**Kick-off: washdown servo actuator**

Builds of food-packing and slicing machines keep asking us for an electric replacement for their air cylinders. They press, dose and work valves, and need control of force and position. We'll develop a servo-electric linear actuator with a front mounting flange and a rod clevis. Plan on 400 a year.

**Performance**
- Stroke 152.4 mm, speed 292 mm/s.
- Thrust 4,000 N lasting (400 kg lifted) and 7,562 N peak, both ways.
- Full speed and rated thrust coincide only in bursts. Mean mechanical output over a cycle is up to 200 W.
- 1,000 km of travel at rated thrust.
- Position known after a power cut, without homing.
- A drive fault that runs the rod past its stroke at full speed mustn't break the actuator, at either end.

**Room and mass**
- Retracted, clevis included: 540 mm long at most.
- 160 mm wide and 140 mm high at most, connector included.
- 9.5 kg at most, so that one fitter can hold it in place.

**Surroundings**
- Hosed down daily: IP67 at rest. Some machines are sprayed while running; these have dry compressed air at hand.
- Dirt must show on the outside.
- Regreasing must be possible with the actuator on the machine.

**What it meets**
- A machine plate with four M8 screws on 120 x 64 mm and two 12 mm dowels 106 mm apart, all centred on the rod.
- A load eye 16 mm thick with a 16 mm bore, for a clevis to ISO 8140.
- A 460 V three-phase servo drive, with one M23 hybrid cable for power and feedback.
- The machine guides the load, keeps the clevis from turning, and catches any load that could fall when power is off.

Choice of processes and suppliers is open.

## Design

**Thrust, speed and what the motor must give**

The worst load is 7,562 N along the rod, in push and in pull. The machine guides the load, so I design for no side load at the clevis. At 3,500 rpm a lead of 5 mm gives 3,500 / 60 x 5 = 292 mm/s. With a screw efficiency of 80%, the rated thrust needs 4,000 x 0.005 / (2π x 0.8) = 4.0 N m, and the peak 7.5 N m. A motor of 4.4 N m lasting and 13 N m peak covers both without a gearbox. A 10 mm lead would halve the motor speed but ask for 8 N m lasting, which this motor can't give.

**Fitting motor and stroke into 540 mm**

A motor in line behind the screw is the simplest layout. The stator with its potting is 158 mm long, though, and would bring my 484 mm to 642 mm. A motor beside the screw, driven by a belt, adds its 83 mm to a screw body of about 70 mm, which the 62 mm thrust bearing and its walls need. Stacked upwards that is 153 mm, over the height limit. Sideways, the plate's screws reach 60 mm to the other side of the rod, and 60 + 35 + 83 = 178 mm is over the width limit.

So the motor goes round the screw. A hollow rotor turns the screw directly, and the nut and rod retract inside the rotor. Motor and stroke share the same length, and there is no coupling or belt.

**A screw that lasts 1,000 km**

A ball screw of about this size carries some 15 kN at best. At 4,000 N that is (15 / 4)³ = 53 million turns, or 264 km. A planetary roller screw of 15 x 5 mm is rated at 26 kN: (26 / 4)³ = 275 million turns, or 1,370 km. Its nut is only 35 mm across, which lets the rotor stay small.

The nut sits keyed in a 40 mm steel housing, which screws into the rod's rear end. The rotor bore is 41 mm.

**A rotor with a nut inside it**

The rotor tube is S355, because it must carry the magnets' flux. It is 49 mm outside under the magnets and mostly 44 mm beyond them, where no flux needs the wall. Sixteen magnets sit on eight flats. Their outside is 51 mm in a 52 mm stator bore, an air gap of 0.5 mm.

A hub welded to the rear of the tube takes the screw in a 1:12 taper, drawn up by a lock nut.

**Bringing the thrust back to the plate**

All thrust passes one double-row angular contact bearing, 25 x 62 x 25.4 mm and 32 kN, in the rear head. With the usual axial factor of 1.24 it lasts (32 / 4.96)³ = 268 million turns, or 1,340 km. The front bearing floats in a sleeve under a wave spring, so the steel rotor and aluminium body can grow apart.

When the rod pushes, the rear head is driven away from the flange, and four M6 tie bolts hold it. Tightened to 7 N m, each clamps with about 7 / (0.2 x 0.006) = 5.8 kN. That is 23 kN together against 7.6 kN, so the seams stay shut. A run into the front stop brings 20 kN (below); with load and motor on top, this has to be worked out before release. When the rod pulls, a threaded retainer holds the bearing in the rear head. Aluminium grows more than steel: tightened to 120 N m, the retainer would clamp with about 20 kN cold, but with only some 7 kN at 100 °C (estimate), a little under the peak thrust. So I tighten it to 180 N m, which adds 60 / (0.2 x 0.064) = 4.7 kN. That makes about 25 kN cold and 12 kN hot (estimate), against 7.6 kN. Cold, the 25 kN puts 51 MPa of shear on some 490 mm² of thread, where the aluminium bears about 140 MPa, and 40 MPa on the 630 mm² of the bearing ring's face.

The flange is 16 mm of 6061-T6. Half the peak thrust acts 25 mm from its screws to the plate's: 95 N m. If the flange bore this alone, the weakest section, at the bore and drain groove (23 x 13 mm), would see 146 MPa against a yield of about 240 MPa. Rated thrust brings 77 MPa there for some 3.3 million double strokes, more at the groove's corners; the alloy's fatigue strength is near 95 MPa. The front head's share has to be worked out, or the flange made thicker. Its two dowel holes measure 12.05 to 12.08 mm. Ground m6 dowels reach 12.018 mm and could bind in a plain 12 mm hole; this way 0.03 mm is left for errors in their spacing. A coat of paint would more than fill that, so these holes and the bore are plugged while the flange is painted.

**Body material**

The tube, both heads and the flange hold about 2 kg of aluminium. In stainless steel at the same sizes they would weigh almost 6 kg and take the actuator past 9.5 kg. I use aluminium under white epoxy, on which dirt shows. Rod, rod end, pilot ring, clevis and the outside screws are stainless.

**Guiding a rod that slides out of its support**

A dry-running bush in the front head guides the 30 mm rod. A PTFE-lined bush needs no grease near the product. A split PTFE ring on the nut housing guides the rear end in the rotor bore. Retracted, their middles are 205 mm apart; at full stroke only 52.5 mm. A longer overlap would lengthen the body, so the machine has to guide the load.

**Water out, air in**

O-rings seal the four body joints and the connector, and a double-lip wiper seals the rod. Each stroke changes the volume inside by about 107 cm³, which would draw water past the wiper in a closed body. A membrane breather in the front head's underside lets this air through; whether it keeps up at full speed is to be tested. That asks 12 litres a minute of a membrane 4 mm across, so I doubt it: a larger vent has to be sized with its maker. Where the rod moves under spray, the same Rp 1/8 port takes a dry air line. A groove behind the flange drains its bore.

**Running past the stroke**

The rotor stores about 34 J at top speed (estimate). At the front, a 6 mm elastomer ring on the rod meets the front head after 1 mm of overtravel and should take all of it in 2.7 mm, at about 20 kN. The load (½ x 400 x 0.292² = 17 J) and a motor still driving (7.6 kN x 2.7 mm = 20 J) can double that energy; whether the ring bears this too is to be tested.

At the rear there is room only for a 13 mm pad in the rod end, behind a 42CrMo4 striker that meets the screw's tip. By the front ring's figures it takes only 34 x (3.5 / 20) x (3 / 2.7) = 6.6 J in 3 mm, the rotor at 44% of top speed; beyond that the striker bottoms on metal. Top speed brings five times that energy, and load and motor add to it here as well. At the front ring's pressure the pad pushes back with only 20 kN x 94 / 542 mm² = 3.5 kN, so the motor's peak alone squeezes it flat. Before release a wider and longer stop must go between nut and rotor hub, made so that it can't jam on the turning hub; 56 mm of length is still free for it. Its length and force have to be worked out together: as it pushes on the hub, it pulls the screw's taper open, which the lock nut holds shut with 18 kN. The model doesn't have this stop yet; it still has the 13 mm pad.

**One cable in, none that moves**

The M23 receptacle stands on the feedback housing. The motor leads pass the thrust bearing through sleeved holes in the rear head. A multi-turn absolute encoder on the screw's stub keeps count without power, and also reports the thermal switch. The stroke is 30.5 turns. Bare seam faces carry the earth from section to section.

**Making 400 a year**

The main tube is an extrusion, since its corner passages for 260 mm tie bolts would be slow to drill. Both pilots and the stator seat are bored in one holding, because the air gap depends on them. Heads, housing, cover and flange are milled from bar and plate; 400 a year doesn't justify casting dies. Rotor, rod and rings are turned. Motor, screw, bearings, encoder, seals and connector are bought.

**Assembly and service**

1. The thrust bearing goes into the warm rear head and is locked by its threaded retainer.
2. The rotor goes in, then the screw with nut and rod; the lock nut draws the taper up.
3. The tube with its stator slides over the rotor in a fixture that bears the magnets' pull.
4. Front bearing, front head and tie bolts follow, then wiper, pilot ring and rod end.
5. Encoder, feedback housing, receptacle and rear cover close the back. Flange and clevis come last.

Four screws open the rear cover to reach the plugs. A port in the rod end takes grease to the nut; it is reached with the rod out.

**Check against the brief**

- Stroke 152.4 mm: met.
- Speed: met, 292 mm/s.
- Control of force and position: to be tested. The encoder gives position; force is known only from the motor current, through the screw's friction.
- Thrust 4,000 and 7,562 N: to be tested. Motor, screw, bearing and bolts carry both by calculation, while the flange's fatigue is open; the spot to watch is the bearing's retainer in a hot body, with an estimated 12 kN of clamp against 7.6 kN of peak pull.
- Mean output 200 W: to be tested. The drive is set to hold it under 250 W, from an estimate of the heat that the body sheds.
- 1,000 km: to be tested. Screw and bearing each reach it by calculation, at 90% survival, but together in only about 86% of units: the buyer must say whether that will do, or they must grow. The two together, and bush, guide ring and wiper, have yet to show it.
- Position after a power cut: met.
- Overrun at full speed: front, to be tested with the load on and the motor driving; rear, missed: metal meets metal above 44% of top speed, and below it too if the motor still drives at its peak.
- Length 484, width 145, height 124 mm: met.
- Mass: met. The pieces add up to about 8.4 kg; the first unit will be weighed.
- IP67 at rest: to be tested. Moving under spray needs the air line, and is to be tested with it.
- Dirt shows: met, on white paint and bare stainless steel.
- Greasing in place: met, with the rod extended.
- Plate, eye, drive and cable: met in size (holes on 120 x 64 mm, dowels 106 mm apart, fork slot 16.2 mm, pin 15.95 mm, 460 V, M23), and the dowel holes slip over 12 mm m6 dowels. Whether the drive reads the encoder's two-wire link has to be asked.
- 400 a year: met by the chosen processes.

There is no brake, so a load can drive the unpowered screw back. This relies on the machine's own catch.

design.py (build123d, millimetres) builds the pieces and their assembly, and ends with product, the parts list, where each made piece names the folder of its shop programs. Its other words: bodies: what moves as one, the first standing still; joins: how the copies of a body hold; joints: a tree, each at 0 in the pose drawn; stops: copies that meet at the end of a range; couples: gears, screws, belts and cables; cables: drawn only; order: each copy with the way it comes from, and how far; show: about six seconds of the product at work; stands: false if it is held, hung or bolted down; mounted: what a wall, door or bench holds; carries: the load of its use; yearly: how many are made in a year; spec: the ratings, loads, sizes and flows of such a product; turn: leaves its place by turning; drives: what moves each axis; tools: tool points with their payload; unit: two parts of one bought reducer or screw; tolerances: datums, sizes and fits that matter, by piece. Part 1 of 3:

FILE: design.py
"""Integrated servo rod actuator, 83 frame, white washdown version, with front flange and rod clevis.

A brushless motor is built round a roller screw: the hollow rotor turns the screw, and nut and rod retract inside it.
Pieces on the centre line are built along their own Z (forward), with Y up and X to the far side.
Turned outlines are lists of (diameter, z) or (diameter, z, chamfer), from the rear to the front.
"""
import math

from build123d import *


def quarters(x, y):
    """A place and its three mirror images."""
    return [(x, y), (-x, y), (-x, -y), (x, -y)]


# ---------------------------------------------------------------- ratings
# Rated thrust and top speed don't last together. On its mounting plate the closed body sheds about 270 W, 60 W of it from the nut:
# the drive's overload model keeps the r.m.s. thrust of a cycle under the rating, and its mean output under 250 W.
STROKE = 152.4  # built to order
SCREW_LEAD = 5
MOTOR_RPM = 3500
RATED_THRUST = 4000
PEAK_THRUST = 7562
OVERTRAVEL = 1  # from each end of the stroke to its bumper

# ---------------------------------------------------------------- shop sizes
EDGE = 0.5  # edge break and lead-in
SMALL_EDGE = 0.3
SLIP = 0.04  # play of a pilot, off the shaft
SEAT_FIT = 0.01  # k5 under the thrust bearing's inner ring, ground after welding
HOLLOW_FIT = 0.02  # m5 under the front bearing, whose hollow journal gives more
SHRINK_FIT = 0.025  # N7 round the thrust bearing, as aluminium grows more than steel
ANODISED = 0.04  # room on a diameter for the hard anodised skin; the bearing's seat is H7 with it on
SEAL_RAMP_L, SEAL_RAMP = 1.5, 0.5  # the lead-in of 18 degrees that an O-ring passes
DRILL_POINT = 140
PITCH = {3: 0.5, 4: 0.7, 6: 1, 8: 1.25}
CORE = {3: 2.5, 4: 3.3, 6: 5, 8: 6.8}
CLEAR = {3: 3.4, 6: 6.6, 8: 9}
FINE = 1  # pitch of the large ring threads
RELIEF_W = 2
RELIEF_OUT = 1.5  # a male relief lies this far under the thread's diameter
RELIEF_IN = 0.3  # a female relief this far over it
CORD = 1.5  # all O-rings
GLAND_DEPTH = 1.2
GLAND_W = 2

# ---------------------------------------------------------------- body
BODY = 83
BODY_R = 6
AXIS_Z = BODY / 2
FRONT_L = 29
TUBE_L = 227
REAR_L = 50
FEEDBACK_L = 37
COVER_L = 17
X_TUBE = -FRONT_L  # each section's front seam; x = 0 is the front head's face
X_REAR = X_TUBE - TUBE_L
X_FEEDBACK = X_REAR - REAR_L
X_COVER = X_FEEDBACK - FEEDBACK_L

TUBE_W = 82.4
TUBE_RAW_BORE = 75  # as extruded
STATOR_D = 76
TUBE_PILOT = 77
TUBE_VOID_D = 81  # inner wall of the four corner voids
TUBE_VOID_R = 1.6
SPIGOT_L = 8
GLAND_FROM = 2.5  # from a seam to its O-ring groove
TIE_AT = 35
TIE_L, TIE_TAP, TIE_THREAD_L = 260, 15, 24
TIE_HOLES = quarters(TIE_AT, TIE_AT)
WASHER_T = 1.6

RECESS_W = 17.5  # corner recesses of the front head
RECESS_R = 8.5
RECESS_DEPTH = 11
MOUNT_X, MOUNT_Y = 35, 17.5  # the frame's front mounting face: 4 x M8 on 70 x 35, pilot 60
MOUNT_TAP = 15
MOUNT_HOLES = quarters(MOUNT_X, MOUNT_Y)
FRONT_SPIGOT_L = 7
FRONT_HOLLOW = 68
FRONT_BOSS_D, FRONT_WEB = 44, 13  # round the rod bush
STOP_Z = -26  # the face that the front bumper meets
ROD_CLEAR, SHOULDER_T = 31, 2.5  # the shoulder that backs the bush
VENT_D, VENT_PITCH, VENT_CORE = 9.728, 0.907, 8.8  # breather and purge port in the underside, ISO 7 Rp 1/8
VENT_Z, VENT_L, VENT_KEY = -20, 7, 5

PILOT_D = 60
PILOT_T = 5
PILOT_SUNK = 2.5
PILOT_BORE = 37
PILOT_SCREW_R = 24
PILOT_SCREW_ANGLES = (30, 150, 270)
PILOT_SCREW_L, PILOT_TAP = 10, 6.5
SINK_D = 6.8  # ISO 10642 M3

ROD_D = 30
ROD_PLAY = 0.06  # e7, as the bush closes in its tight seat
WIPER_D, WIPER_T = 40, 5.5
BUSH_D, BUSH_L, BUSH_JOINT = 34, 15, 0.4  # ISO 3547, 30 x 34 x 15
BUSH_FIT = 0.02  # N7 round the steel-backed bush, so that the aluminium head still grips it when hot
BUSH_SEAT = BUSH_D - BUSH_FIT
WIPER_Z = -PILOT_SUNK - WIPER_T
BUSH_FRONT = WIPER_Z - SHOULDER_T

BACK_PILOT, BACK_SPIGOT_L, BACK_GLAND_FROM = 68, 6, 2  # spigots of feedback housing and cover
FEEDBACK_NECK, FEEDBACK_NECK_L = 62, 3
COVER_POCKET, COVER_FLOOR = 60, 3
COVER_BOSS_D, COVER_BOSS_H = 50, 1.5  # rear pilot
NOTCH_W = 17
NOTCH_DEPTH = 10.5
COVER_AT = (35, 19.5)  # one screw in each side, the pattern turned in quarters
COVER_HOLES = [COVER_AT, (-COVER_AT[1], COVER_AT[0]), (-COVER_AT[0], -COVER_AT[1]), (COVER_AT[1], -COVER_AT[0])]
COVER_SCREW_L, COVER_TAP = 55, 11.5
CORNER_D, CORNER_AT, CORNER_DEPTH = 14, 32, 26  # lightening holes in the corners of rear head and feedback housing
CORNER_HOLES = quarters(CORNER_AT, CORNER_AT)
FEEDBACK_CORNERS = CORNER_HOLES[1:]  # the corner under the receptacle stays solid

FLANGE_W = 145
FLANGE_T = 16
FLANGE_HOLE_D = 10
FLANGE_HOLES = quarters(60, 32)
FLANGE_DOWEL_D = 12
FLANGE_DOWELS = [(side * 53, 0) for side in (1, -1)]
FLANGE_CBORE_D, FLANGE_CBORE_DEPTH = 14, 8.5
FLANGE_SCREW_L = 20
DRAIN_W, DRAIN_DEPTH = 4, 3

# ---------------------------------------------------------------- bearings
THRUST = dict(bore=25, outer=62, width=25.4, pitch=44, ball=8.7, balls=11, rows=(7.2, 18.2))  # 3305, double-row angular contact
FLOAT = dict(bore=45, outer=68, width=12, pitch=56.5, ball=6.3, balls=17, rows=(6,))  # 6909
BEARING_SEAL_T, BEARING_SEAL_FROM = 0.8, 0.6
THRUST_SEAT = THRUST["outer"] - SHRINK_FIT
FLOAT_SEAT = FLOAT["outer"] + ANODISED
FLOAT_JOURNAL = FLOAT["bore"] + HOLLOW_FIT
RETAINER_THREAD = 64
RETAINER_BORE = 54
RETAINER_L = 7.5
RETAINER_NOSE_D, RETAINER_NOSE_L = 61.5, 1.2
RETAINER_PIN_R, RETAINER_PIN_D, RETAINER_PIN_DEPTH = 29.2, 2.5, 4
WALL_FRONT, WALL_REAR, WALL_BORE = -27, -32, 38  # the rear head's wall behind the thrust bearing
LEAD_RECESS_D, LEAD_RECESS_W = 73.2, 6
LEAD_R, LEAD_HOLE = 34.7, 3.5  # the motor leads' passages past the bearing
HEADER_ANGLE = 57  # the motor's socket, and the middle phase
PHASE_ANGLES = (HEADER_ANGLE - 9, HEADER_ANGLE, HEADER_ANGLE + 9)
SENSOR_ANGLE = 36
LEAD_ANGLES = (SENSOR_ANGLE, *PHASE_ANGLES)
LEAD_SLEEVE_BORE, LEAD_SLEEVE_PROUD = 2.5, 0.5
POST_R, POST_ANGLES = 23.5, (0, 180)
FOOT_ANGLES = (HEADER_ANGLE - 31, HEADER_ANGLE + 31)  # the screws of the motor's socket, on the posts' circle
EARTH_ANGLE = 150
CLAMP_D, CLAMP_T, CLAMP_BORE = 34, 6, 12.5
LOCK_THREAD, LOCK_PITCH, LOCK_NUT_H = 12, 1.25, 14.4

X_SLEEVE = -65  # rear face of the floating bearing's sleeve
SLEEVE_L = 28.5
SLEEVE_LIP_D, SLEEVE_LIP_T = 58, 4
X_FLOAT = -59.5
WAVE_OUTER, WAVE_BORE, WAVE_T, WAVE_H = 67.6, 58, 0.7, 2.8
SHIM_BORE, SHIM_D, SHIM_T = 55, 67.8, 1  # DIN 988, 55 x 68
CIRCLIP_T, CIRCLIP_GROOVE, CIRCLIP_SLOT = 2.5, 71, 2.65  # DIN 472, 68
X_WAVE = X_FLOAT + FLOAT["width"]
X_SHIM = X_WAVE + WAVE_H
X_CIRCLIP = X_SHIM + SHIM_T

# ---------------------------------------------------------------- motor
STATOR_BORE = 52
STATOR_GLUE = 0.06
STACK_L = 114
SLOTS = 24
SKEW = 360 / SLOTS
SLOT_R, SLOT_W = (27, 34.4), (3.6, 5.5)  # at the tooth tips and at the yoke; 1.7 T in the teeth, 1.6 T in the yoke
SLOT_MOUTH = 1.4
SLOT_LINER = 0.25
POTTING_L = 22
END_TURN_D, END_TURN_L = (54, 72), 17
X_STACK = X_SLEEVE - POTTING_L - STACK_L
SWITCH_SIZE = (4, 8, 3.5)

POLES = 8
ROTOR_D, ROTOR_BORE = 49, 41  # the back iron carries 1.75 T, for 1.0 T in the air gap
ROTOR_END_D = 44  # beyond the magnets the closed tube is turned thin, for less inertia
YOKE_PAST, ROTOR_COLLAR = 3, 3  # full diameter past the magnets, and behind the front bearing
MAGNET_D, MAGNET_W = 51, 13
MAGNET_L = STACK_L / 2
SEAT_R = 23  # floor of the magnet seats
SEAT_PLAY = 0.3
SEAT_EAR = 4  # corner reliefs
HUB_SHOULDER_D, HUB_SHOULDER_L = 33, 1
RIM_T = 2
HUB_SPIGOT_L = 1.5
HUB_REAR = 0.5 - THRUST["width"]  # short of the bearing, so that the washer clamps the inner ring
RIM_Z = HUB_SHOULDER_L + RIM_T
HUB_FRONT = RIM_Z + HUB_SPIGOT_L
X_ROTOR = X_REAR + RIM_Z
ROTOR_L = X_WAVE - X_ROTOR
SEAT_Z = X_STACK - X_ROTOR
POLE_ANGLES = [k * 360 / POLES for k in range(POLES)]

# ---------------------------------------------------------------- roller screw and rod
SCREW_D = 15
TAPER = 1 / 12
TAPER_DRAW = 0.015  # on the diameter, once the lock nut has drawn it in with 18 kN; it then holds 90 N m
TAPER_SMALL = SCREW_D - TAPER * (HUB_FRONT - HUB_REAR)
TAIL_END = -47.5  # from the thrust bearing's front face
STUB_D, STUB_END, STUB_TAP = 8, -62, 8
TIP_D, TIP_L = 9, 1.5
TIP_FLATS, TIP_HEX_L = 10, 6  # a socket holds the screw here, through the open rod, against the lock nut
NUT_D, NUT_L = 35, 50
ROLLERS, ROLLER_D, ROLLER_PIN = 9, 5, 3
CARRIER_D, CARRIER_T, CARRIER_FROM = 28, 3, 2
KEEPER_D, KEEPER_T = (25.6, 29.4), 1  # snap rings that keep the carriers in
KEEPER_Z = (CARRIER_FROM - KEEPER_T, NUT_L - CARRIER_FROM)
KEY_W, KEY_L, KEY_Z, KEY_FLOOR = 4, 16, 20, 14.9  # DIN 6885 A 4 x 4 x 16
KEY_PLAY = 0.1
CARRIER_HOLE_R, CARRIER_HOLE_D = 11.9, 1.5

HOUSING_D = 40
CAP_THREAD, CAP_L, CAP_BORE = 37, 6, 18
CAP_PIN_R, CAP_PIN_D = 12, 3
GUIDE_BORE, GUIDE_L, GUIDE_Z = 38, 25, 5  # the rod's rear guide, which runs in the rotor and shuts the key in
GUIDE_PLAY, GUIDE_END_PLAY = 0.08, 0.3
GUIDE_GROOVES, GUIDE_GROOVE_W, GUIDE_SPLIT = 6, 5, 2  # air passes the ring here
WEB_T = 5
WEB_Z = NUT_L + WEB_T
END_THREAD, END_THREAD_L = 26, 11  # at both ends of the rod
END_SOCKET = 13.5
HOUSING_L = WEB_Z + END_THREAD_L
BUMPER_D, BUMPER_T, BUMPER_GRIP = 39.5, 6, 0.5
GREASE_D, GREASE_BORE, GREASE_L = 18, 16, 187
GREASE_PLAY = 0.15
GREASE_LIP = 1
GREASE_HOLE_R, GREASE_HOLE_D, GREASE_ANGLES = 12.4, 2.5, (90, 210, 330)
X_ROD = STOP_Z - OVERTRAVEL - STROKE - BUMPER_T  # the rod's rear face
X_NUT = X_ROD - WEB_Z
X_ROD_END = 9
ROD_L = X_ROD_END - X_ROD
ROD_BORE = 24
END_SPIGOT_L = 8
END_GLAND_Z = -16
PAD_D, PAD_T, PAD_STEM_D, PAD_STEM_L, PAD_GRIP = 13, 8, 10, 4, 0.3
PAD_SQUEEZE = 3  # then the striker's shank meets the floor of its hole
STRIKER_D, STRIKER_T, STRIKER_SHANK = 14, 2.5, 7
END_REAR = -END_THREAD_L - END_SPIGOT_L
X_STRIKER = X_ROD_END + END_REAR - PAD_T  # under its head
SCREW_TIP = X_STRIKER - STRIKER_T - OVERTRAVEL - X_REAR

COLLAR_L = 17.3
COLLAR_FLATS, FLATS_FROM = 27, 4
STUD_D, STUD_PITCH, STUD_L, STUD_THREAD_L = 16, 1.5, 37.3, 34.3  # M16 x 1.5 male rod end
STUD_RELIEF = 13.7
PORT_D, PORT_PITCH, PORT_CORE = 6.35, 0.907, 5.5  # grease port, 1/4-28 UNF
PORT_Z, PORT_FACE, PORT_FLAT_W, PORT_TAP, PORT_DEPTH = 8.5, 14, 10, 7.8, 9.5
PLUG_L, PLUG_FLATS, PLUG_HEAD, PLUG_SLOT = 6.4, 8, 2.5, 1.2
DUCT_D, DUCT_R, DUCT_ANGLE, DUCT_L = 2.5, 9.6, 9, 19  # from the port to the gap round the grease tube

# ---------------------------------------------------------------- clevis: ISO 8140 and DIN 71752, 16 x 32, with a folding spring pin
X_CLEVIS = 39.5
ROLL = 12  # the rod is free to turn until its clevis is pinned to the load
JAM_NUT_T = 8
FORK_W, FORK_L, FORK_R = 32, 83, 1
FORK_SLOT, FORK_ROOT = 16.2, 32
NECK_D, NECK_L = 26, 24
NECK_EDGE = 2
FORK_SWING = 46  # clears the square bar's corners
FORK_BACK_CONE, FORK_TIP_CONE = 3.5, 2
PIN_D, PIN_Z, PIN_L = 16, 64, 31  # the pin ends within the near cheek
PIN_PLAY, PIN_EDGE = 0.05, 0.7
RIVET_D, RIVET_HEAD_D, RIVET_HEAD_T = 6, 8, 1
CLIP_T = 0.8
CLIP_HOLE = RIVET_D + 0.2
CLIP_EYE_R = 10
CLIP_BAND = (4, 21)  # along the neck
CLIP_STRAP = (1, 9.5)  # across, where the strap leaves the band
CLIP_LIP = 11.5
CLIP_CORNER = 1.5
CLIP_R, CLIP_WRAP = 14.4, 195
CLIP_LAND, CLIP_FLARE_R, CLIP_FLARE, CLIP_TAIL = 1, 3.2, 35, 2

# ---------------------------------------------------------------- M23 hybrid receptacle: four M3 screws on a 19.8 square
SOCKET_X, SOCKET_Y = -327, 16
SOCKET_BASE, SOCKET_BASE_H, SOCKET_LEDGE = 26, 8, 3.5
SOCKET_SCREWS, SOCKET_SCREW_L, SOCKET_TAP = 19.8, 8, 5.3
SOCKET_HOLES = quarters(SOCKET_SCREWS / 2, SOCKET_SCREWS / 2)
SOCKET_WAY, SOCKET_SEAL = 18, 19.5
LEAD_BUSH_BORE, LEAD_BUSH_L, LEAD_BUSH_PLAY = 16, 9, 0.1
LEAD_COLLAR_D, LEAD_COLLAR_T = 19.5, 1  # its seat, under the receptacle's flange
SOCKET_NECK_D, SOCKET_NECK_Z = 21.8, 10
SWIVEL_D, SWIVEL_L = 20, 6
ELBOW_D, ELBOW_Z, ELBOW_FRONT, ELBOW_BACK = 25, 27.5, 21.5, -13.5
ELBOW_FOOT_D, ELBOW_RIB = 22, 4  # the foot stands inside the heads of the four screws
ELBOW_SEAM = [(-9, 32), (12, 13)]  # level at the rear, then down to the front of the foot
BARREL_D, BARREL_BORE, BARREL_END = 23, 20, 42
INSERT_FROM, INSERT_TO = 20, 31
DUST_CAP_D, DUST_CAP_BORE, DUST_CAP_WALL = 27, 22.4, 1.5
DUST_CAP_FROM, DUST_CAP_TO = 27, 54
CONTACTS = {"U": (4, -3.5), "V": (0, -5.5), "W": (-4, -3.5), "PE": (-4.5, 2), "DSL+": (1, 5), "DSL-": (4, 3)}
CONTACT_TAIL = 14

# ---------------------------------------------------------------- encoder
ENCODER_D, ENCODER_L = 36, 20
ENCODER_SHAFT, ENCODER_ROOM, ENCODER_FLOOR = 12, 33, 10
TETHER_T, TETHER_RISE = 0.3, 1  # it stands off the encoder on two bosses, free to flex both ways
TETHER_SCREW_L, ENCODER_SCREW_L = 5, 8
POST_M = 3  # the two posts: both threads, major diameter
POST_PITCH = 0.5  # thread pitch
POST_L = 20  # length of the hexagon, the height that it gives
POST_STUD = 6  # stud length
POST_AF = 5.5  # width across flats
POST_DEPTH = 6  # female thread depth
TETHER_HOLES, TETHER_TAP = [(0, 11), (0, -11)], 8.5
BOARD_T = 1.6
BOARD_HOLE, BOARD_CAP_GRIP = 7, 0.7  # for the driver of the shaft's screw; a cap then shuts it
SIGNAL_PITCH, SIGNAL_PLUG_T, HEADER_WALL, HEADER_H = 2, 3, 1, 5
LINK_AT, LINK_WAYS = (-4.5, 10), 2
SENSOR_AT, SENSOR_WAYS = (3.5, 10), 3  # a wider housing, so that the two plugs can't be swapped
ENCODER_PLUG_L, PLUG_GRIP = 7, 0.04
POWER_PITCH, POWER_R = 4.2, 24.5
POWER_SOCKET, POWER_FOOT_T, POWER_ENTRY = (7, 15, 16), 3.2, 7.2  # radial, across, high; the stator's leads enter its outer side at that height
POWER_PLUG, POWER_PLUG_IN = (5, 13, 17), 7
X_FLOOR = X_REAR + WALL_REAR
X_TETHER = X_FLOOR - POST_L
X_ENCODER = X_TETHER - TETHER_T - TETHER_RISE
X_STUB = X_REAR + STUB_END
STUB_WALL = 2
LUG_T, LUG_L, LUG_BARREL = 0.8, 16, 4
LOCK_WASHER = (4.1, 7, 1.2)  # DIN 7980, M4: bore, outside, thickness
LUG_WAY = EARTH_ANGLE - 110
POWER_WIRE, SIGNAL_WIRE = 1.9, 1.1


# ================================================================ turned outlines
def spigot(d, length):
    """A pilot that stands forward (length > 0) or back from z = 0."""
    return [(d - SLIP, 0), (d - SLIP, length, EDGE)] if length > 0 else [(d - SLIP, length, EDGE), (d - SLIP, 0)]


def ramp(d, z):
    """The mouth of a bore at its rear end, with the lead-in for an O-ring."""
    return [(d + 2 * SEAL_RAMP, z), (d, z + SEAL_RAMP_L)]


def front_ramp(d, z):
    return [(d, z - SEAL_RAMP_L), (d + 2 * SEAL_RAMP, z)]


FRONT_SPIGOT = [(d, z - FRONT_L, *c) for d, z, *c in spigot(TUBE_PILOT, -FRONT_SPIGOT_L)]
FRONT_GLAND = (TUBE_PILOT - 2 * GLAND_DEPTH, -FRONT_L - GLAND_FROM - GLAND_W, GLAND_W)
FRONT_BORE = [(FRONT_HOLLOW, -FRONT_L - FRONT_SPIGOT_L, EDGE), (FRONT_HOLLOW, STOP_Z), (BUSH_SEAT, STOP_Z, EDGE), (BUSH_SEAT, BUSH_FRONT), (ROD_CLEAR, BUSH_FRONT),
              (ROD_CLEAR, WIPER_Z), (WIPER_D, WIPER_Z), (WIPER_D, -PILOT_SUNK, EDGE), (PILOT_D, -PILOT_SUNK), (PILOT_D, 0, SMALL_EDGE)]

STATOR_LEAD_IN = 2
STATOR_SEAT = (SPIGOT_L + 1 + STATOR_LEAD_IN - TUBE_L, X_SLEEVE - X_TUBE)
TUBE_BORE = [*ramp(TUBE_PILOT, -TUBE_L), (TUBE_PILOT, STATOR_SEAT[0] - STATOR_LEAD_IN), (STATOR_D, STATOR_SEAT[0]), (STATOR_D, STATOR_SEAT[1]), (TUBE_PILOT, STATOR_SEAT[1]),
             *front_ramp(TUBE_PILOT, 0)]

REAR_SPIGOT = spigot(TUBE_PILOT, SPIGOT_L)
REAR_GLAND = (TUBE_PILOT - 2 * GLAND_DEPTH, GLAND_FROM, GLAND_W)
REAR_RELIEF = (RETAINER_THREAD + RELIEF_IN, -RELIEF_W / 2, RELIEF_W)
LEAD_RECESS = (LEAD_RECESS_D, WALL_REAR - LEAD_RECESS_W, LEAD_RECESS_W)
REAR_BORE = [*ramp(BACK_PILOT, -REAR_L), (BACK_PILOT, WALL_REAR), (WALL_BORE, WALL_REAR, EDGE), (WALL_BORE, WALL_FRONT), (RETAINER_BORE, WALL_FRONT), (RETAINER_BORE, -THRUST["width"]),
             (THRUST_SEAT, -THRUST["width"]), (THRUST_SEAT, -RELIEF_W / 2, EDGE), (RETAINER_THREAD, -RELIEF_W / 2), (RETAINER_THREAD, SPIGOT_L)]

BACK_SPIGOT = spigot(BACK_PILOT, BACK_SPIGOT_L)
BACK_GLAND = (BACK_PILOT - 2 * GLAND_DEPTH, BACK_GLAND_FROM, GLAND_W)
FEEDBACK_BORE = [*ramp(BACK_PILOT, -FEEDBACK_L), (BACK_PILOT, -FEEDBACK_NECK_L), (FEEDBACK_NECK, -FEEDBACK_NECK_L, EDGE), (FEEDBACK_NECK, BACK_SPIGOT_L, EDGE)]
COVER_BORE = [(COVER_POCKET, COVER_FLOOR - COVER_L), (COVER_POCKET, BACK_SPIGOT_L, EDGE)]

PILOT_OUT = [(PILOT_D - SLIP, 0, EDGE), (PILOT_D - SLIP, PILOT_T, EDGE)]
PILOT_IN = [(PILOT_BORE, 0, SMALL_EDGE), (PILOT_BORE, PILOT_T, EDGE)]

SLEEVE_D = TUBE_PILOT - SLIP - ANODISED
SLEEVE_OUT = [(SLEEVE_D, 0, SMALL_EDGE), (SLEEVE_D, SLEEVE_L, EDGE)]
SLEEVE_IN = [(SLEEVE_LIP_D, 0, EDGE), (SLEEVE_LIP_D, SLEEVE_LIP_T), (FLOAT_SEAT, SLEEVE_LIP_T), (FLOAT_SEAT, SLEEVE_L, EDGE)]
SLEEVE_GROOVE = (CIRCLIP_GROOVE, X_CIRCLIP + CIRCLIP_T - CIRCLIP_SLOT - X_SLEEVE, CIRCLIP_SLOT)

RETAINER_OUT = [(RETAINER_NOSE_D, 0), (RETAINER_NOSE_D, RETAINER_NOSE_L), (RETAINER_THREAD, RETAINER_NOSE_L, 0.7), (RETAINER_THREAD, RETAINER_L, 0.7)]
RETAINER_IN = [(RETAINER_BORE, 0, SMALL_EDGE), (RETAINER_BORE, RETAINER_L, SMALL_EDGE)]
CLAMP_OUT = [(CLAMP_D, 0, EDGE), (CLAMP_D, CLAMP_T, EDGE)]
CLAMP_IN = [(CLAMP_BORE, 0, EDGE), (CLAMP_BORE, CLAMP_T, EDGE)]

HUB_OUT = [(THRUST["bore"] + SEAT_FIT, HUB_REAR, EDGE), (THRUST["bore"] + SEAT_FIT, 0), (HUB_SHOULDER_D, 0), (HUB_SHOULDER_D, HUB_SHOULDER_L), (ROTOR_END_D, HUB_SHOULDER_L, SMALL_EDGE),
           (ROTOR_END_D, RIM_Z), (ROTOR_BORE - SLIP, RIM_Z), (ROTOR_BORE - SLIP, HUB_FRONT, SMALL_EDGE)]
HUB_IN = [(TAPER_SMALL, HUB_REAR), (SCREW_D, HUB_FRONT, EDGE)]
YOKE_Z = (SEAT_Z - YOKE_PAST, SEAT_Z + STACK_L + YOKE_PAST)
JOURNAL_Z = ROTOR_L - FLOAT["width"]
ROTOR_OUT = [(ROTOR_END_D, 0), (ROTOR_END_D, YOKE_Z[0]), (ROTOR_D, YOKE_Z[0], EDGE), (ROTOR_D, JOURNAL_Z), (FLOAT_JOURNAL, JOURNAL_Z), (FLOAT_JOURNAL, ROTOR_L, SMALL_EDGE)]
ROTOR_WAIST = (ROTOR_END_D, YOKE_Z[1], JOURNAL_Z - ROTOR_COLLAR - YOKE_Z[1])
ROTOR_IN = [(ROTOR_BORE, 0, SMALL_EDGE), *front_ramp(ROTOR_BORE, ROTOR_L)]

HOUSING_OUT = [(HOUSING_D, -CAP_L, SMALL_EDGE), (HOUSING_D, WEB_Z, SMALL_EDGE), (END_THREAD, WEB_Z), (END_THREAD, HOUSING_L, 0.7)]
HOUSING_RELIEF = (END_THREAD - RELIEF_OUT, WEB_Z, RELIEF_W)
GUIDE_GROOVE = (GUIDE_BORE, GUIDE_Z - GUIDE_END_PLAY / 2, GUIDE_L + GUIDE_END_PLAY)
HOUSING_IN = [(CAP_THREAD, -CAP_L), (CAP_THREAD, RELIEF_W), (NUT_D, RELIEF_W, EDGE), (NUT_D, NUT_L), (GREASE_BORE + 1, NUT_L), (GREASE_BORE + 1, NUT_L + GREASE_LIP),
              (GREASE_D + GREASE_PLAY, NUT_L + GREASE_LIP), (GREASE_D + GREASE_PLAY, HOUSING_L, SMALL_EDGE)]
HOUSING_GLAND = (GREASE_D + 2 * GLAND_DEPTH, HOUSING_L - GLAND_FROM - GLAND_W, GLAND_W)
HOUSING_RUNOUT = (CAP_THREAD + RELIEF_IN, 0, RELIEF_W)
CAP_OUT = [(CAP_THREAD, -CAP_L, 0.7), (CAP_THREAD, 0, 0.7)]
CAP_IN = [(CAP_BORE, -CAP_L, SMALL_EDGE), (CAP_BORE, 0, SMALL_EDGE)]
STRIKER_OUT = [(STRIKER_D, -STRIKER_T, EDGE), (STRIKER_D, 0, SMALL_EDGE), (STRIKER_SHANK, 0, SMALL_EDGE), (STRIKER_SHANK, PAD_T + PAD_STEM_L, SMALL_EDGE)]

ROD_OUT = [(ROD_D - ROD_PLAY, 0, SMALL_EDGE), (ROD_D - ROD_PLAY, ROD_L, EDGE)]
ROD_IN = [(END_THREAD, 0), (END_THREAD, END_SOCKET), (ROD_BORE, END_SOCKET), (ROD_BORE, ROD_L - END_SOCKET), (END_THREAD, ROD_L - END_SOCKET), (END_THREAD, ROD_L)]
ROD_RUNOUTS = [(END_THREAD + RELIEF_IN, z, RELIEF_W) for z in (END_SOCKET - RELIEF_W, ROD_L - END_SOCKET)]
GREASE_OUT = [(GREASE_D - 2 * SEAL_RAMP, 0), (GREASE_D, SEAL_RAMP_L), (GREASE_D, GREASE_L)]
GREASE_IN = [(GREASE_BORE, 0), *front_ramp(GREASE_BORE, GREASE_L)]

END_OUT = [(GREASE_BORE - GREASE_PLAY, END_REAR, EDGE), (GREASE_BORE - GREASE_PLAY, -END_THREAD_L), (END_THREAD, -END_THREAD_L, 0.7), (END_THREAD, 0), (ROD_D, 0, SMALL_EDGE),
           (ROD_D, COLLAR_L, 1), (STUD_D, COLLAR_L), (STUD_D, COLLAR_L + STUD_L, 1.2)]
END_GLAND = (GREASE_BORE - 2 * GLAND_DEPTH, END_GLAND_Z, GLAND_W)
END_RELIEF = (END_THREAD - RELIEF_OUT, -RELIEF_W, RELIEF_W)
END_STUD_RELIEF = (STUD_RELIEF, COLLAR_L, STUD_L - STUD_THREAD_L)

CLEVIS_OUT = [(NECK_D, 0, NECK_EDGE), (NECK_D, NECK_L), (FORK_W - 1, NECK_L), (FORK_SWING, NECK_L + FORK_BACK_CONE), (FORK_SWING, FORK_L - FORK_TIP_CONE), (FORK_W - 1, FORK_L)]
PIN_OUT = [(PIN_D - PIN_PLAY, -PIN_L, PIN_EDGE), (PIN_D - PIN_PLAY, 0, SMALL_EDGE), (RIVET_D, 0)]


# ================================================================ sketches
def contour(points, bore=False):
    """The outline as (diameter, z), with its chamfers cut."""
    beyond = 1000 if bore else 0
    corners = [(beyond, points[0][1]), *points, (beyond, points[-1][1])]
    out = []
    for before, (d, z, *size), after in zip(corners, corners[1:], corners[2:]):
        if not size:
            out.append((d, z))
            continue
        for other in (before, after):
            share = size[0] / math.hypot((other[0] - d) / 2, other[1] - z)
            out.append((d + (other[0] - d) * share, z + (other[1] - z) * share))
    return out


def section(points, bore=False):
    """Half section between an outline and the Z axis."""
    line = [(d / 2, z) for d, z in contour(points, bore)]
    with BuildSketch(Plane.XZ) as half:
        with BuildLine():
            Polyline((0, line[0][1]), *line, (0, line[-1][1]), close=True)
        make_face()
    return half.sketch


def band(d0, d1, z, width):
    """Half section of a plain ring or groove."""
    with BuildSketch(Plane.XZ) as half:
        with Locations(((d0 + d1) / 4, z + width / 2)):
            Rectangle(abs(d1 - d0) / 2, width)
    return half.sketch


def outer_groove(groove, d):
    return band(groove[0], d + 1, *groove[1:])


def inner_groove(groove):
    return band(0, *groove)


def square(width=BODY, height=BODY, radius=BODY_R):
    with BuildSketch() as outline:
        RectangleRounded(width, height, radius)
    return outline.sketch


def polar(r, angle):
    return r * math.cos(math.radians(angle)), r * math.sin(math.radians(angle))


def radial(r, angle, z):
    """A plane that faces outward, with its Y along the centre line."""
    return Plane((*polar(r, angle), z), x_dir=(*polar(1, angle + 90), 0), z_dir=(*polar(1, angle), 0))


def point_depth(d):
    return d / 2 / math.tan(math.radians(DRILL_POINT / 2))


def drilled(d, depth):
    """A drilled blind hole, down from z = 0."""
    with BuildPart() as hole:
        revolve(section([(d, -depth), (d, 0)]), Axis.Z)
        with Locations((0, 0, -depth)):
            Cone(0, d / 2, point_depth(d), align=(Align.CENTER, Align.CENTER, Align.MAX))
    return hole.part


def drill_depth(d, depth):
    """The core hole under a blind thread."""
    return depth + (1 if d == 3 else 3 * PITCH[d])


def tapped(d, depth, core=None, core_depth=None):
    """A blind tapped hole, down from z = 0."""
    with BuildPart() as hole:
        add(drilled(core or CORE[d], core_depth or drill_depth(d, depth)))
        Cylinder(d / 2, depth, align=DOWN)
    return hole.part


def ends(edges):
    """The edges round the lowest and the highest face."""
    levels = edges.group_by(Axis.Z)
    return levels[0] + levels[-1]


UP = (Align.CENTER, Align.CENTER, Align.MIN)
DOWN = (Align.CENTER, Align.CENTER, Align.MAX)
FLIP = Rot(180, 0, 0)
CUT = Mode.SUBTRACT
VENT = Location(radial(BODY / 2, 270, VENT_Z))


# ================================================================ housing
def make_front_head():
    with BuildPart() as head:
        extrude(square(), -FRONT_L)
        chamfer(ends(head.edges()), EDGE)
        with BuildSketch():  # recesses for the tie bolts' heads
            with GridLocations(BODY, BODY, 2, 2):
                RectangleRounded(2 * RECESS_W, 2 * RECESS_W, RECESS_R)
        extrude(amount=-RECESS_DEPTH, mode=CUT)
        revolve(section(FRONT_SPIGOT), Axis.Z)
        revolve(outer_groove(FRONT_GLAND, TUBE_PILOT), Axis.Z, mode=CUT)
        revolve(section(FRONT_BORE, bore=True), Axis.Z, mode=CUT)
        revolve(band(FRONT_BOSS_D, FRONT_HOLLOW, STOP_Z, -FRONT_WEB - STOP_Z), Axis.Z, mode=CUT)
        with Locations(*TIE_HOLES):
            Hole(CLEAR[6] / 2)
        with Locations(*MOUNT_HOLES):
            add(tapped(8, MOUNT_TAP), mode=CUT)
        with Locations(*[(*polar(PILOT_SCREW_R, a), -PILOT_SUNK) for a in PILOT_SCREW_ANGLES]):
            add(tapped(3, PILOT_TAP), mode=CUT)
        with Locations(VENT):
            Hole(VENT_D / 2, (BODY - FRONT_HOLLOW) / 2 + 1)
    return head.part


def tube_profile():
    """The extrusion, with a void in each corner that guides a tie bolt."""
    inside = 2 * TIE_AT + CLEAR[6]
    with BuildSketch() as voids:
        RectangleRounded(inside, inside, CLEAR[6] / 2)
        Circle(TUBE_VOID_D / 2, mode=CUT)
        fillet([v for v in voids.vertices() if math.hypot(v.X, v.Y) < TUBE_VOID_D / 2 + 0.1], TUBE_VOID_R)
    with BuildSketch() as profile:
        RectangleRounded(TUBE_W, TUBE_W, BODY_R - (BODY - TUBE_W) / 2)
        Circle(TUBE_RAW_BORE / 2, mode=CUT)
        add(voids.sketch, mode=CUT)
    return profile.sketch


def make_main_tube():
    with BuildPart() as tube:
        extrude(tube_profile(), TUBE_L, dir=(0, 0, -1))
        revolve(section(TUBE_BORE, bore=True), Axis.Z, mode=CUT)
    return tube.part


def make_rear_head():
    with BuildPart() as head:
        extrude(square(), -REAR_L)
        chamfer(ends(head.edges()), EDGE)
        revolve(section(REAR_SPIGOT), Axis.Z)
        revolve(outer_groove(REAR_GLAND, TUBE_PILOT), Axis.Z, mode=CUT)
        revolve(section(REAR_BORE, bore=True), Axis.Z, mode=CUT)
        revolve(inner_groove(REAR_RELIEF), Axis.Z, mode=CUT)
        revolve(inner_groove(LEAD_RECESS), Axis.Z, mode=CUT)
        with Locations(*TIE_HOLES):
            add(tapped(6, TIE_TAP), mode=CUT)
        with Locations(*[Pos(x, y, -REAR_L) * FLIP for x, y in COVER_HOLES]):
            add(tapped(6, COVER_TAP), mode=CUT)
        with Locations(*[Pos(x, y, -REAR_L) * FLIP for x, y in CORNER_HOLES]):
            add(drilled(CORNER_D, CORNER_DEPTH), mode=CUT)
        with Locations(*[(*polar(LEAD_R, a), WALL_REAR) for a in LEAD_ANGLES]):
            Cylinder(LEAD_HOLE / 2, SPIGOT_L - WALL_REAR, align=UP, mode=CUT)
        with Locations(*[(*polar(POST_R, a), WALL_REAR) for a in (*POST_ANGLES, *FOOT_ANGLES)]):
            Cylinder(3 / 2, WALL_FRONT - WALL_REAR, align=UP, mode=CUT)
        with Locations((*polar(POST_R, EARTH_ANGLE), WALL_REAR)):
            Cylinder(4 / 2, WALL_FRONT - WALL_REAR, align=UP, mode=CUT)
    return head.part


def make_feedback_housing():
    top = Plane((SOCKET_Y, BODY / 2, SOCKET_X - X_FEEDBACK), x_dir=(0, 0, 1), z_dir=(0, 1, 0))
    with BuildPart() as housing:
        extrude(square(), -FEEDBACK_L)
        chamfer(ends(housing.edges()), EDGE)
        revolve(section(BACK_SPIGOT), Axis.Z)
        revolve(outer_groove(BACK_GLAND, BACK_PILOT), Axis.Z, mode=CUT)
        revolve(section(FEEDBACK_BORE, bore=True), Axis.Z, mode=CUT)
        with Locations(*COVER_HOLES):
            Hole(CLEAR[6] / 2)
        with Locations(*FEEDBACK_CORNERS):
            Hole(CORNER_D / 2)
        with Locations(top):
            CounterBoreHole(SOCKET_WAY / 2, LEAD_COLLAR_D / 2, LEAD_COLLAR_T, BODY / 2)
            with Locations(*SOCKET_HOLES):
                add(tapped(3, SOCKET_TAP), mode=CUT)
    return housing.part


def make_rear_cover():
    with BuildPart() as cover:
        extrude(square(), -COVER_L)
        chamfer(ends(cover.edges()), EDGE)
        with BuildSketch(Plane.XY.offset(-COVER_L)):  # notches for the screws' heads
            with PolarLocations(0, 4):
                with Locations((COVER_AT[0] + NOTCH_W / 2, COVER_AT[1])):
                    SlotCenterToCenter(NOTCH_W, NOTCH_W)
        extrude(amount=NOTCH_DEPTH, mode=CUT)
        with Locations((0, 0, -COVER_L)):
            Cylinder(COVER_BOSS_D / 2, COVER_BOSS_H, align=DOWN)
        revolve(section(BACK_SPIGOT), Axis.Z)
        revolve(outer_groove(BACK_GLAND, BACK_PILOT), Axis.Z, mode=CUT)
        revolve(section(COVER_BORE, bore=True), Axis.Z, mode=CUT)
        with Locations(*COVER_HOLES):
            Hole(CLEAR[6] / 2)
    return cover.part


def make_flange():
    with BuildPart() as flange:
        with BuildSketch():
            RectangleRounded(FLANGE_W, BODY, BODY_R)
            Circle(PILOT_D / 2, mode=CUT)
        extrude(amount=FLANGE_T)
        chamfer(ends(flange.edges()), EDGE)
        with Locations(*[(x, y, FLANGE_T) for x, y in MOUNT_HOLES]):
            CounterBoreHole(CLEAR[8] / 2, FLANGE_CBORE_D / 2, FLANGE_CBORE_DEPTH)
        with Locations(*FLANGE_HOLES):
            Hole(FLANGE_HOLE_D / 2)
        with Locations(*FLANGE_DOWELS):
            Hole(FLANGE_DOWEL_D / 2)
        Box(DRAIN_W, BODY, DRAIN_DEPTH, align=UP, mode=CUT)  # wash water runs out of the bore here
    return flange.part


def make_pilot_ring():
    with BuildPart() as ring:
        revolve(section(PILOT_OUT), Axis.Z)
        revolve(section(PILOT_IN, bore=True), Axis.Z, mode=CUT)
        with Locations(*[(*polar(PILOT_SCREW_R, a), PILOT_T) for a in PILOT_SCREW_ANGLES]):
            CounterSinkHole(CLEAR[3] / 2, SINK_D / 2, counter_sink_angle=90)
    return ring.part


def make_bearing_sleeve():
    with BuildPart() as sleeve:
        revolve(section(SLEEVE_OUT), Axis.Z)
        revolve(section(SLEEVE_IN, bore=True), Axis.Z, mode=CUT)
        revolve(inner_groove(SLEEVE_GROOVE), Axis.Z, mode=CUT)
    return sleeve.part


def make_bearing_retainer():
    with BuildPart() as ring:
        revolve(section(RETAINER_OUT), Axis.Z)
        revolve(section(RETAINER_IN, bore=True), Axis.Z, mode=CUT)
        with Locations((0, 0, RETAINER_L)):
            with PolarLocations(RETAINER_PIN_R, 4):  # for a spanner with four hardened pins, which take 1.5 kN each at 180 N m
                add(drilled(RETAINER_PIN_D, RETAINER_PIN_DEPTH), mode=CUT)
    return ring.part


# ================================================================ rotor
def make_rotor_hub():
    with BuildPart() as hub:
        revolve(section(HUB_OUT), Axis.Z)
        revolve(section(HUB_IN, bore=True), Axis.Z, mode=CUT)
    return hub.part


def magnet_seat():
    """A flat seat for two magnets, with a relief at each corner; Y runs along the rotor."""
    width, length = MAGNET_W + SEAT_PLAY, STACK_L + SEAT_PLAY
    with BuildSketch() as seat:
        Rectangle(width, length)
        with GridLocations(width - SEAT_EAR, 0, 2, 1):
            SlotCenterToCenter(length, SEAT_EAR, rotation=90)
    return seat.sketch


def make_rotor_tube():
    with BuildPart() as tube:
        revolve(section(ROTOR_OUT), Axis.Z)
        revolve(outer_groove(ROTOR_WAIST, ROTOR_D), Axis.Z, mode=CUT)
        revolve(section(ROTOR_IN, bore=True), Axis.Z, mode=CUT)
        with BuildSketch(*[radial(SEAT_R, a, SEAT_Z + STACK_L / 2) for a in POLE_ANGLES]):
            add(magnet_seat())
        extrude(amount=ROTOR_D / 2 - SEAT_R + 1, mode=CUT)
    return tube.part


def make_magnet():
    with BuildPart() as magnet:
        with BuildSketch():
            with Locations((SEAT_R, 0)):
                Rectangle(MAGNET_W, MAGNET_W, align=(Align.MIN, Align.CENTER))
            Circle(MAGNET_D / 2, mode=Mode.INTERSECT)
        extrude(amount=MAGNET_L)
        chamfer(magnet.edges().filter_by(GeomType.CIRCLE), EDGE)
    return magnet.part


def make_clamp_washer():
    with BuildPart() as washer:
        revolve(section(CLAMP_OUT), Axis.Z)
        revolve(section(CLAMP_IN, bore=True), Axis.Z, mode=CUT)
    return washer.part


# ================================================================ rod
def key_outline(play=0):
    """The key's place, seen from above."""
    with BuildSketch(radial(KEY_FLOOR, 90, KEY_Z)) as outline:
        SlotOverall(KEY_L + play, KEY_W + play, rotation=90)
    return outline.sketch


def make_nut_housing():
    with BuildPart() as housing:
        revolve(section(HOUSING_OUT), Axis.Z)
        revolve(outer_groove(HOUSING_RELIEF, END_THREAD), Axis.Z, mode=CUT)
        revolve(outer_groove(GUIDE_GROOVE, HOUSING_D), Axis.Z, mode=CUT)
        revolve(section(HOUSING_IN, bore=True), Axis.Z, mode=CUT)
        revolve(inner_groove(HOUSING_GLAND), Axis.Z, mode=CUT)
        revolve(inner_groove(HOUSING_RUNOUT), Axis.Z, mode=CUT)
        extrude(key_outline(KEY_PLAY), HOUSING_D / 2, mode=CUT)
        with Locations(*[(*polar(GREASE_HOLE_R, a), NUT_L) for a in GREASE_ANGLES]):  # grease goes along the thread and through the web on to the rollers
            Cylinder(GREASE_HOLE_D / 2, HOUSING_L - NUT_L, align=UP, mode=CUT)
    return housing.part


def make_nut_cap():
    with BuildPart() as cap:
        revolve(section(CAP_OUT), Axis.Z)
        revolve(section(CAP_IN, bore=True), Axis.Z, mode=CUT)
        with PolarLocations(CAP_PIN_R, 4):  # for a pin spanner
            Cylinder(CAP_PIN_D / 2, CAP_L, align=DOWN, mode=CUT)
    return cap.part


def make_thrust_rod():
    with BuildPart() as rod:
        revolve(section(ROD_OUT), Axis.Z)
        revolve(section(ROD_IN, bore=True), Axis.Z, mode=CUT)
        for runout in ROD_RUNOUTS:
            revolve(inner_groove(runout), Axis.Z, mode=CUT)
    return rod.part


def make_striker():
    """Takes the turning tip of the screw, and passes its push on to the rear bumper."""
    with BuildPart() as striker:
        revolve(section(STRIKER_OUT), Axis.Z)
    return striker.part


def make_grease_tube():
    with BuildPart() as tube:
        revolve(section(GREASE_OUT), Axis.Z)
        revolve(section(GREASE_IN, bore=True), Axis.Z, mode=CUT)
    return tube.part


def make_rod_end():
    with BuildPart() as end:
        revolve(section(END_OUT), Axis.Z)
        revolve(outer_groove(END_GLAND, GREASE_BORE), Axis.Z, mode=CUT)
        revolve(outer_groove(END_RELIEF, END_THREAD), Axis.Z, mode=CUT)
        revolve(outer_groove(END_STUD_RELIEF, STUD_D), Axis.Z, mode=CUT)
        with Locations((0, 0, END_REAR)):
            Cylinder(PAD_STEM_D / 2, PAD_STEM_L + PAD_SQUEEZE, align=UP, mode=CUT)
        with Locations((0, 0, FLATS_FROM)):
            with GridLocations(COLLAR_FLATS + ROD_D, 0, 2, 1):  # spanner flats
                Box(ROD_D, ROD_D, COLLAR_L, align=UP, mode=CUT)
        with Locations(radial(PORT_FACE, 90, PORT_Z)):
            Box(ROD_D, PORT_FLAT_W, ROD_D, align=UP, mode=CUT)
            add(tapped(PORT_D, PORT_TAP, PORT_CORE, PORT_DEPTH), mode=CUT)
        with Locations(Pos(0, DUCT_R, -END_THREAD_L) * Rot(180 + DUCT_ANGLE, 0, 0)):
            add(drilled(DUCT_D, DUCT_L), mode=CUT)
            Cylinder(DUCT_D / 2, 1, mode=CUT)
    return end.part


def make_clevis():
    with BuildPart() as clevis:
        extrude(square(FORK_W, FORK_W, FORK_R), FORK_L)
        revolve(section(CLEVIS_OUT), Axis.Z, mode=Mode.INTERSECT)
        with Locations((0, 0, FORK_ROOT)):
            Box(FORK_SLOT, FORK_W, FORK_L, align=UP, mode=CUT)
        revolve(section([(STUD_D, 0, SMALL_EDGE), (STUD_D, FORK_ROOT)], bore=True), Axis.Z, mode=CUT)
        with Locations(*[radial(FORK_W / 2, a, PIN_Z) for a in (0, 180)]):
            CounterSinkHole(PIN_D / 2, PIN_D / 2 + EDGE, FORK_W / 2, 90)
    return clevis.part


def make_clevis_pin():
    with BuildPart() as pin:
        revolve(section([*PIN_OUT, (RIVET_D, CLIP_T), (RIVET_HEAD_D, CLIP_T), (RIVET_HEAD_D, CLIP_T + RIVET_HEAD_T)]), Axis.Z)
    return pin.part


def clip_strap():
    """The flat part of the clip: X runs along the clevis, Y up."""
    with BuildSketch() as strap:
        Polygon((CLIP_BAND[0], 0), (CLIP_BAND[1], 0), (CLIP_BAND[1], CLIP_STRAP[0]), (FORK_ROOT, CLIP_STRAP[0]), (PIN_Z, -CLIP_STRAP[1]), (PIN_Z, CLIP_STRAP[1]),
                (CLIP_BAND[1], CLIP_STRAP[1]), (CLIP_BAND[1], CLIP_LIP), (CLIP_BAND[0], CLIP_LIP), align=None)
        fillet(strap.vertices().group_by(Axis.Y)[-1], CLIP_CORNER)
        with Locations((PIN_Z, 0)):
            Circle(CLIP_EYE_R)
            Circle(CLIP_HOLE / 2, mode=CUT)
    return strap.sketch


def make_pin_clip():
    middle = CLIP_R + CLIP_T / 2
    with BuildPart() as clip:
        with BuildSketch(Plane((FORK_W / 2 + CLIP_T, 0, 0), x_dir=(0, 0, 1), z_dir=(-1, 0, 0))):
            add(clip_strap())
        extrude(amount=CLIP_T)
        with BuildSketch(Plane.XY.offset(CLIP_BAND[0])):  # the band wraps under the neck and springs over its middle
            with BuildLine() as path:
                wrap = JernArc((FORK_W / 2 + CLIP_T / 2, 0), (0, -1), middle, -CLIP_WRAP)
                land = Line(wrap @ 1, wrap @ 1 + (wrap % 1) * CLIP_LAND)
                flare = JernArc(land @ 1, land % 1, CLIP_FLARE_R + CLIP_T / 2, CLIP_FLARE)
                Line(flare @ 1, flare @ 1 + (flare % 1) * CLIP_TAIL)
            trace(line_width=CLIP_T)
        extrude(amount=CLIP_BAND[1] - CLIP_BAND[0])
    return clip.part


# ================================================================ bought: roller screw set, its threads and timing teeth drawn plain
def make_roller_screw():
    thread_from, thread_to = HUB_REAR - 1, SCREW_TIP - TIP_L - TIP_HEX_L
    with BuildPart() as screw:
        revolve(section([(STUB_D, STUB_END, EDGE), (STUB_D, TAIL_END), (LOCK_THREAD, TAIL_END, 1), (LOCK_THREAD, thread_from), (TAPER_SMALL + TAPER_DRAW, HUB_REAR), (SCREW_D + TAPER_DRAW, HUB_FRONT),
                         (SCREW_D, HUB_FRONT + 1), (SCREW_D, thread_to, 1), (TIP_D, thread_to), (TIP_D, SCREW_TIP, EDGE)]), Axis.Z)
        extrude(hexagon(TIP_FLATS, thread_to), TIP_HEX_L)
        with Locations(Pos(0, 0, STUB_END) * FLIP):
            add(tapped(3, STUB_TAP), mode=CUT)
    return screw.part


def make_roller_nut():
    bore, end = SCREW_D + 2 * ROLLER_D, CARRIER_FROM + CARRIER_T + 0.2
    with BuildPart() as nut:
        revolve(section([(NUT_D - 0.02, 0, EDGE), (NUT_D - 0.02, NUT_L, EDGE)]), Axis.Z)
        revolve(section([(CARRIER_D, 0), (CARRIER_D, end), (bore, end), (bore, NUT_L - end), (CARRIER_D, NUT_L - end), (CARRIER_D, NUT_L)], bore=True), Axis.Z, mode=CUT)
        for z in KEEPER_Z:
            revolve(band(*KEEPER_D, z, KEEPER_T), Axis.Z, mode=CUT)
        extrude(key_outline(), KEY_W, mode=CUT)
    return nut.part


def make_planet_roller():
    """Threaded in the middle, with a timing gear and a pivot at each end."""
    d, pin, gear = ROLLER_D - 0.1, ROLLER_PIN - 0.05, CARRIER_FROM + CARRIER_T + 0.2
    rear = [(pin, CARRIER_FROM), (pin, gear), (d, gear), (d, gear + 5), (d - 1, gear + 5), (d - 1, gear + 6), (d, gear + 6)]
    with BuildPart() as roller:
        revolve(section(rear + [(d, NUT_L - z) for d, z in reversed(rear)]), Axis.Z)
    return roller.part


def make_roller_carrier():
    with BuildPart() as carrier:
        with BuildSketch():
            Circle(CARRIER_D / 2 - 0.03)
            Circle(SCREW_D / 2 + 0.2, mode=CUT)
            with PolarLocations((SCREW_D + ROLLER_D) / 2, ROLLERS, start_angle=90 + 180 / ROLLERS):
                Circle(ROLLER_PIN / 2, mode=CUT)
            with PolarLocations(CARRIER_HOLE_R, ROLLERS, start_angle=90):
                Circle(CARRIER_HOLE_D / 2, mode=CUT)
        extrude(amount=CARRIER_T)
    return carrier.part


def make_carrier_keeper():
    with BuildPart() as keeper:
        revolve(band(*KEEPER_D, 0, KEEPER_T), Axis.Z, 335)
    return keeper.part

def make_nut_key():
    with BuildPart() as key:
        with BuildSketch():
            SlotOverall(KEY_L, KEY_W)
        extrude(amount=KEY_W)
        chamfer(ends(key.edges()), 0.2)
    return key.part


# ================================================================ bought: stator
def skewed(liner, z, length):
    """One slot, or less the liner its copper, turning by one slot pitch over the stack."""
    (r0, r1), (w0, w1) = SLOT_R, SLOT_W
    outline = [(r0 + liner, w0 / 2 - liner), (r1 - liner, w1 / 2 - liner)]
    if not liner:
        outline = [(STATOR_BORE / 2 - 1, SLOT_MOUTH / 2), (r0, SLOT_MOUTH / 2), *outline]
    face = Face(Wire.make_polygon([(x, y, z) for x, y in outline] + [(x, -y, z) for x, y in reversed(outline)]))
    return Solid.extrude_linear_with_rotation(face.rotate(Axis.Z, SKEW * z / STACK_L), (0, 0, z), (0, 0, length), SKEW * length / STACK_L)


def make_stator_stack():
    with BuildPart() as stack:
        revolve(band(STATOR_BORE, STATOR_D - STATOR_GLUE, 0, STACK_L), Axis.Z)
        with PolarLocations(0, SLOTS):
            add(skewed(0, -1, STACK_L + 2), mode=CUT)
    return stack.part


def make_stator_winding():
    with BuildPart() as winding:
        for z in (-END_TURN_L, STACK_L):
            revolve(band(*END_TURN_D, z, END_TURN_L), Axis.Z)
        with PolarLocations(0, SLOTS):
            add(skewed(SLOT_LINER, -1, STACK_L + 2))
    return winding.part


def make_front_potting():
    with BuildPart() as resin:
        revolve(section([(STATOR_D - STATOR_GLUE, 0), (STATOR_D - STATOR_GLUE, POTTING_L, EDGE)]), Axis.Z)
        revolve(section([(STATOR_BORE + 0.4, 0), (STATOR_BORE + 0.4, POTTING_L, EDGE)], bore=True), Axis.Z, mode=CUT)
        revolve(band(*END_TURN_D, 0, END_TURN_L), Axis.Z, mode=CUT)
    return resin.part


END_TURN_R = sum(END_TURN_D) / 4


def make_rear_potting():
    with BuildPart() as resin:
        add(FLIP * make_front_potting())
        with Locations(*[(*polar(END_TURN_R, a), -END_TURN_L) for a in PHASE_ANGLES]):
            Cylinder(POWER_WIRE / 2 + 0.3, POTTING_L, align=DOWN, mode=CUT)
        with Locations(Rot(0, 0, SENSOR_ANGLE) * Pos(END_TURN_R, 0, -END_TURN_L)):
            Box(SWITCH_SIZE[0], SWITCH_SIZE[1], POTTING_L, align=DOWN, mode=CUT)
    return resin.part


def make_thermal_switch():
    with BuildPart() as switch:
        Box(*SWITCH_SIZE, align=DOWN)
        fillet(switch.edges().filter_by(Axis.Y), 1)
    return switch.part


# ================================================================ bought: bearings
def bearing_ring(size, d0, d1):
    with BuildPart() as ring:
        with BuildSketch(Plane.XZ) as half:
            with Locations(((d0 + d1) / 4, size["width"] / 2)):
                Rectangle((d1 - d0) / 2, size["width"])
            chamfer(half.vertices(), EDGE)
            with Locations(*[(size["pitch"] / 2, z) for z in size["rows"]]):
                Circle(0.51 * size["ball"], mode=CUT)
        revolve(axis=Axis.Z)
    return ring.part


def outer_ring(size):
    return bearing_ring(size, size["pitch"] + 0.6 * size["ball"], size["outer"])


def inner_ring(size):
    return bearing_ring(size, size["bore"], size["pitch"] - 0.6 * size["ball"])


def ball_row(size):
    with BuildPart() as row:
        revolve(band(size["pitch"] - 0.3 * size["ball"], size["pitch"] + 0.3 * size["ball"], -0.2 * size["ball"], 0.4 * size["ball"]), Axis.Z)  # cage
        with PolarLocations(size["pitch"] / 2, size["balls"]):
            Sphere(size["ball"] / 2)
    return row.part


def bearing_seal(size):
    with BuildPart() as disc:
        revolve(band(size["pitch"] - 0.6 * size["ball"] + 0.2, size["pitch"] + 0.6 * size["ball"], 0, BEARING_SEAL_T), Axis.Z)
    return disc.part


def seal_places(size):
    return BEARING_SEAL_FROM, size["width"] - BEARING_SEAL_FROM - BEARING_SEAL_T


def make_thrust_outer_ring():
    return outer_ring(THRUST)


def make_thrust_inner_ring():
    return inner_ring(THRUST)


def make_thrust_balls():
    return ball_row(THRUST)


def make_thrust_seal():
    return bearing_seal(THRUST)


def make_front_outer_ring():
    return outer_ring(FLOAT)


def make_front_inner_ring():
    return inner_ring(FLOAT)


def make_front_balls():
    return ball_row(FLOAT)


def make_front_seal():
    return bearing_seal(FLOAT)


def make_rod_bush():
    with BuildPart() as bush:
        revolve(section([(BUSH_D, 0, EDGE), (BUSH_D, BUSH_L, EDGE)]), Axis.Z)
        revolve(section([(ROD_D, 0, SMALL_EDGE), (ROD_D, BUSH_L, SMALL_EDGE)], bore=True), Axis.Z, mode=CUT)
        Box(BUSH_D, BUSH_JOINT, BUSH_L, align=(Align.MIN, Align.CENTER, Align.MIN), mode=CUT)
    return bush.part


def make_guide_ring():
    d = ROTOR_BORE - GUIDE_PLAY
    with BuildPart() as ring:
        revolve(section([(d, 0, SMALL_EDGE), (d, GUIDE_L, SMALL_EDGE)]), Axis.Z)
        Hole(GUIDE_BORE / 2)
        with BuildSketch():
            with PolarLocations(HOUSING_D / 2 - SMALL_EDGE, GUIDE_GROOVES):
                Rectangle(GUIDE_GROOVE_W, GUIDE_GROOVE_W, align=(Align.MIN, Align.CENTER))
            Rectangle(d, GUIDE_SPLIT, align=(Align.MIN, Align.CENTER))
        extrude(amount=GUIDE_L, mode=CUT)
    return ring.part
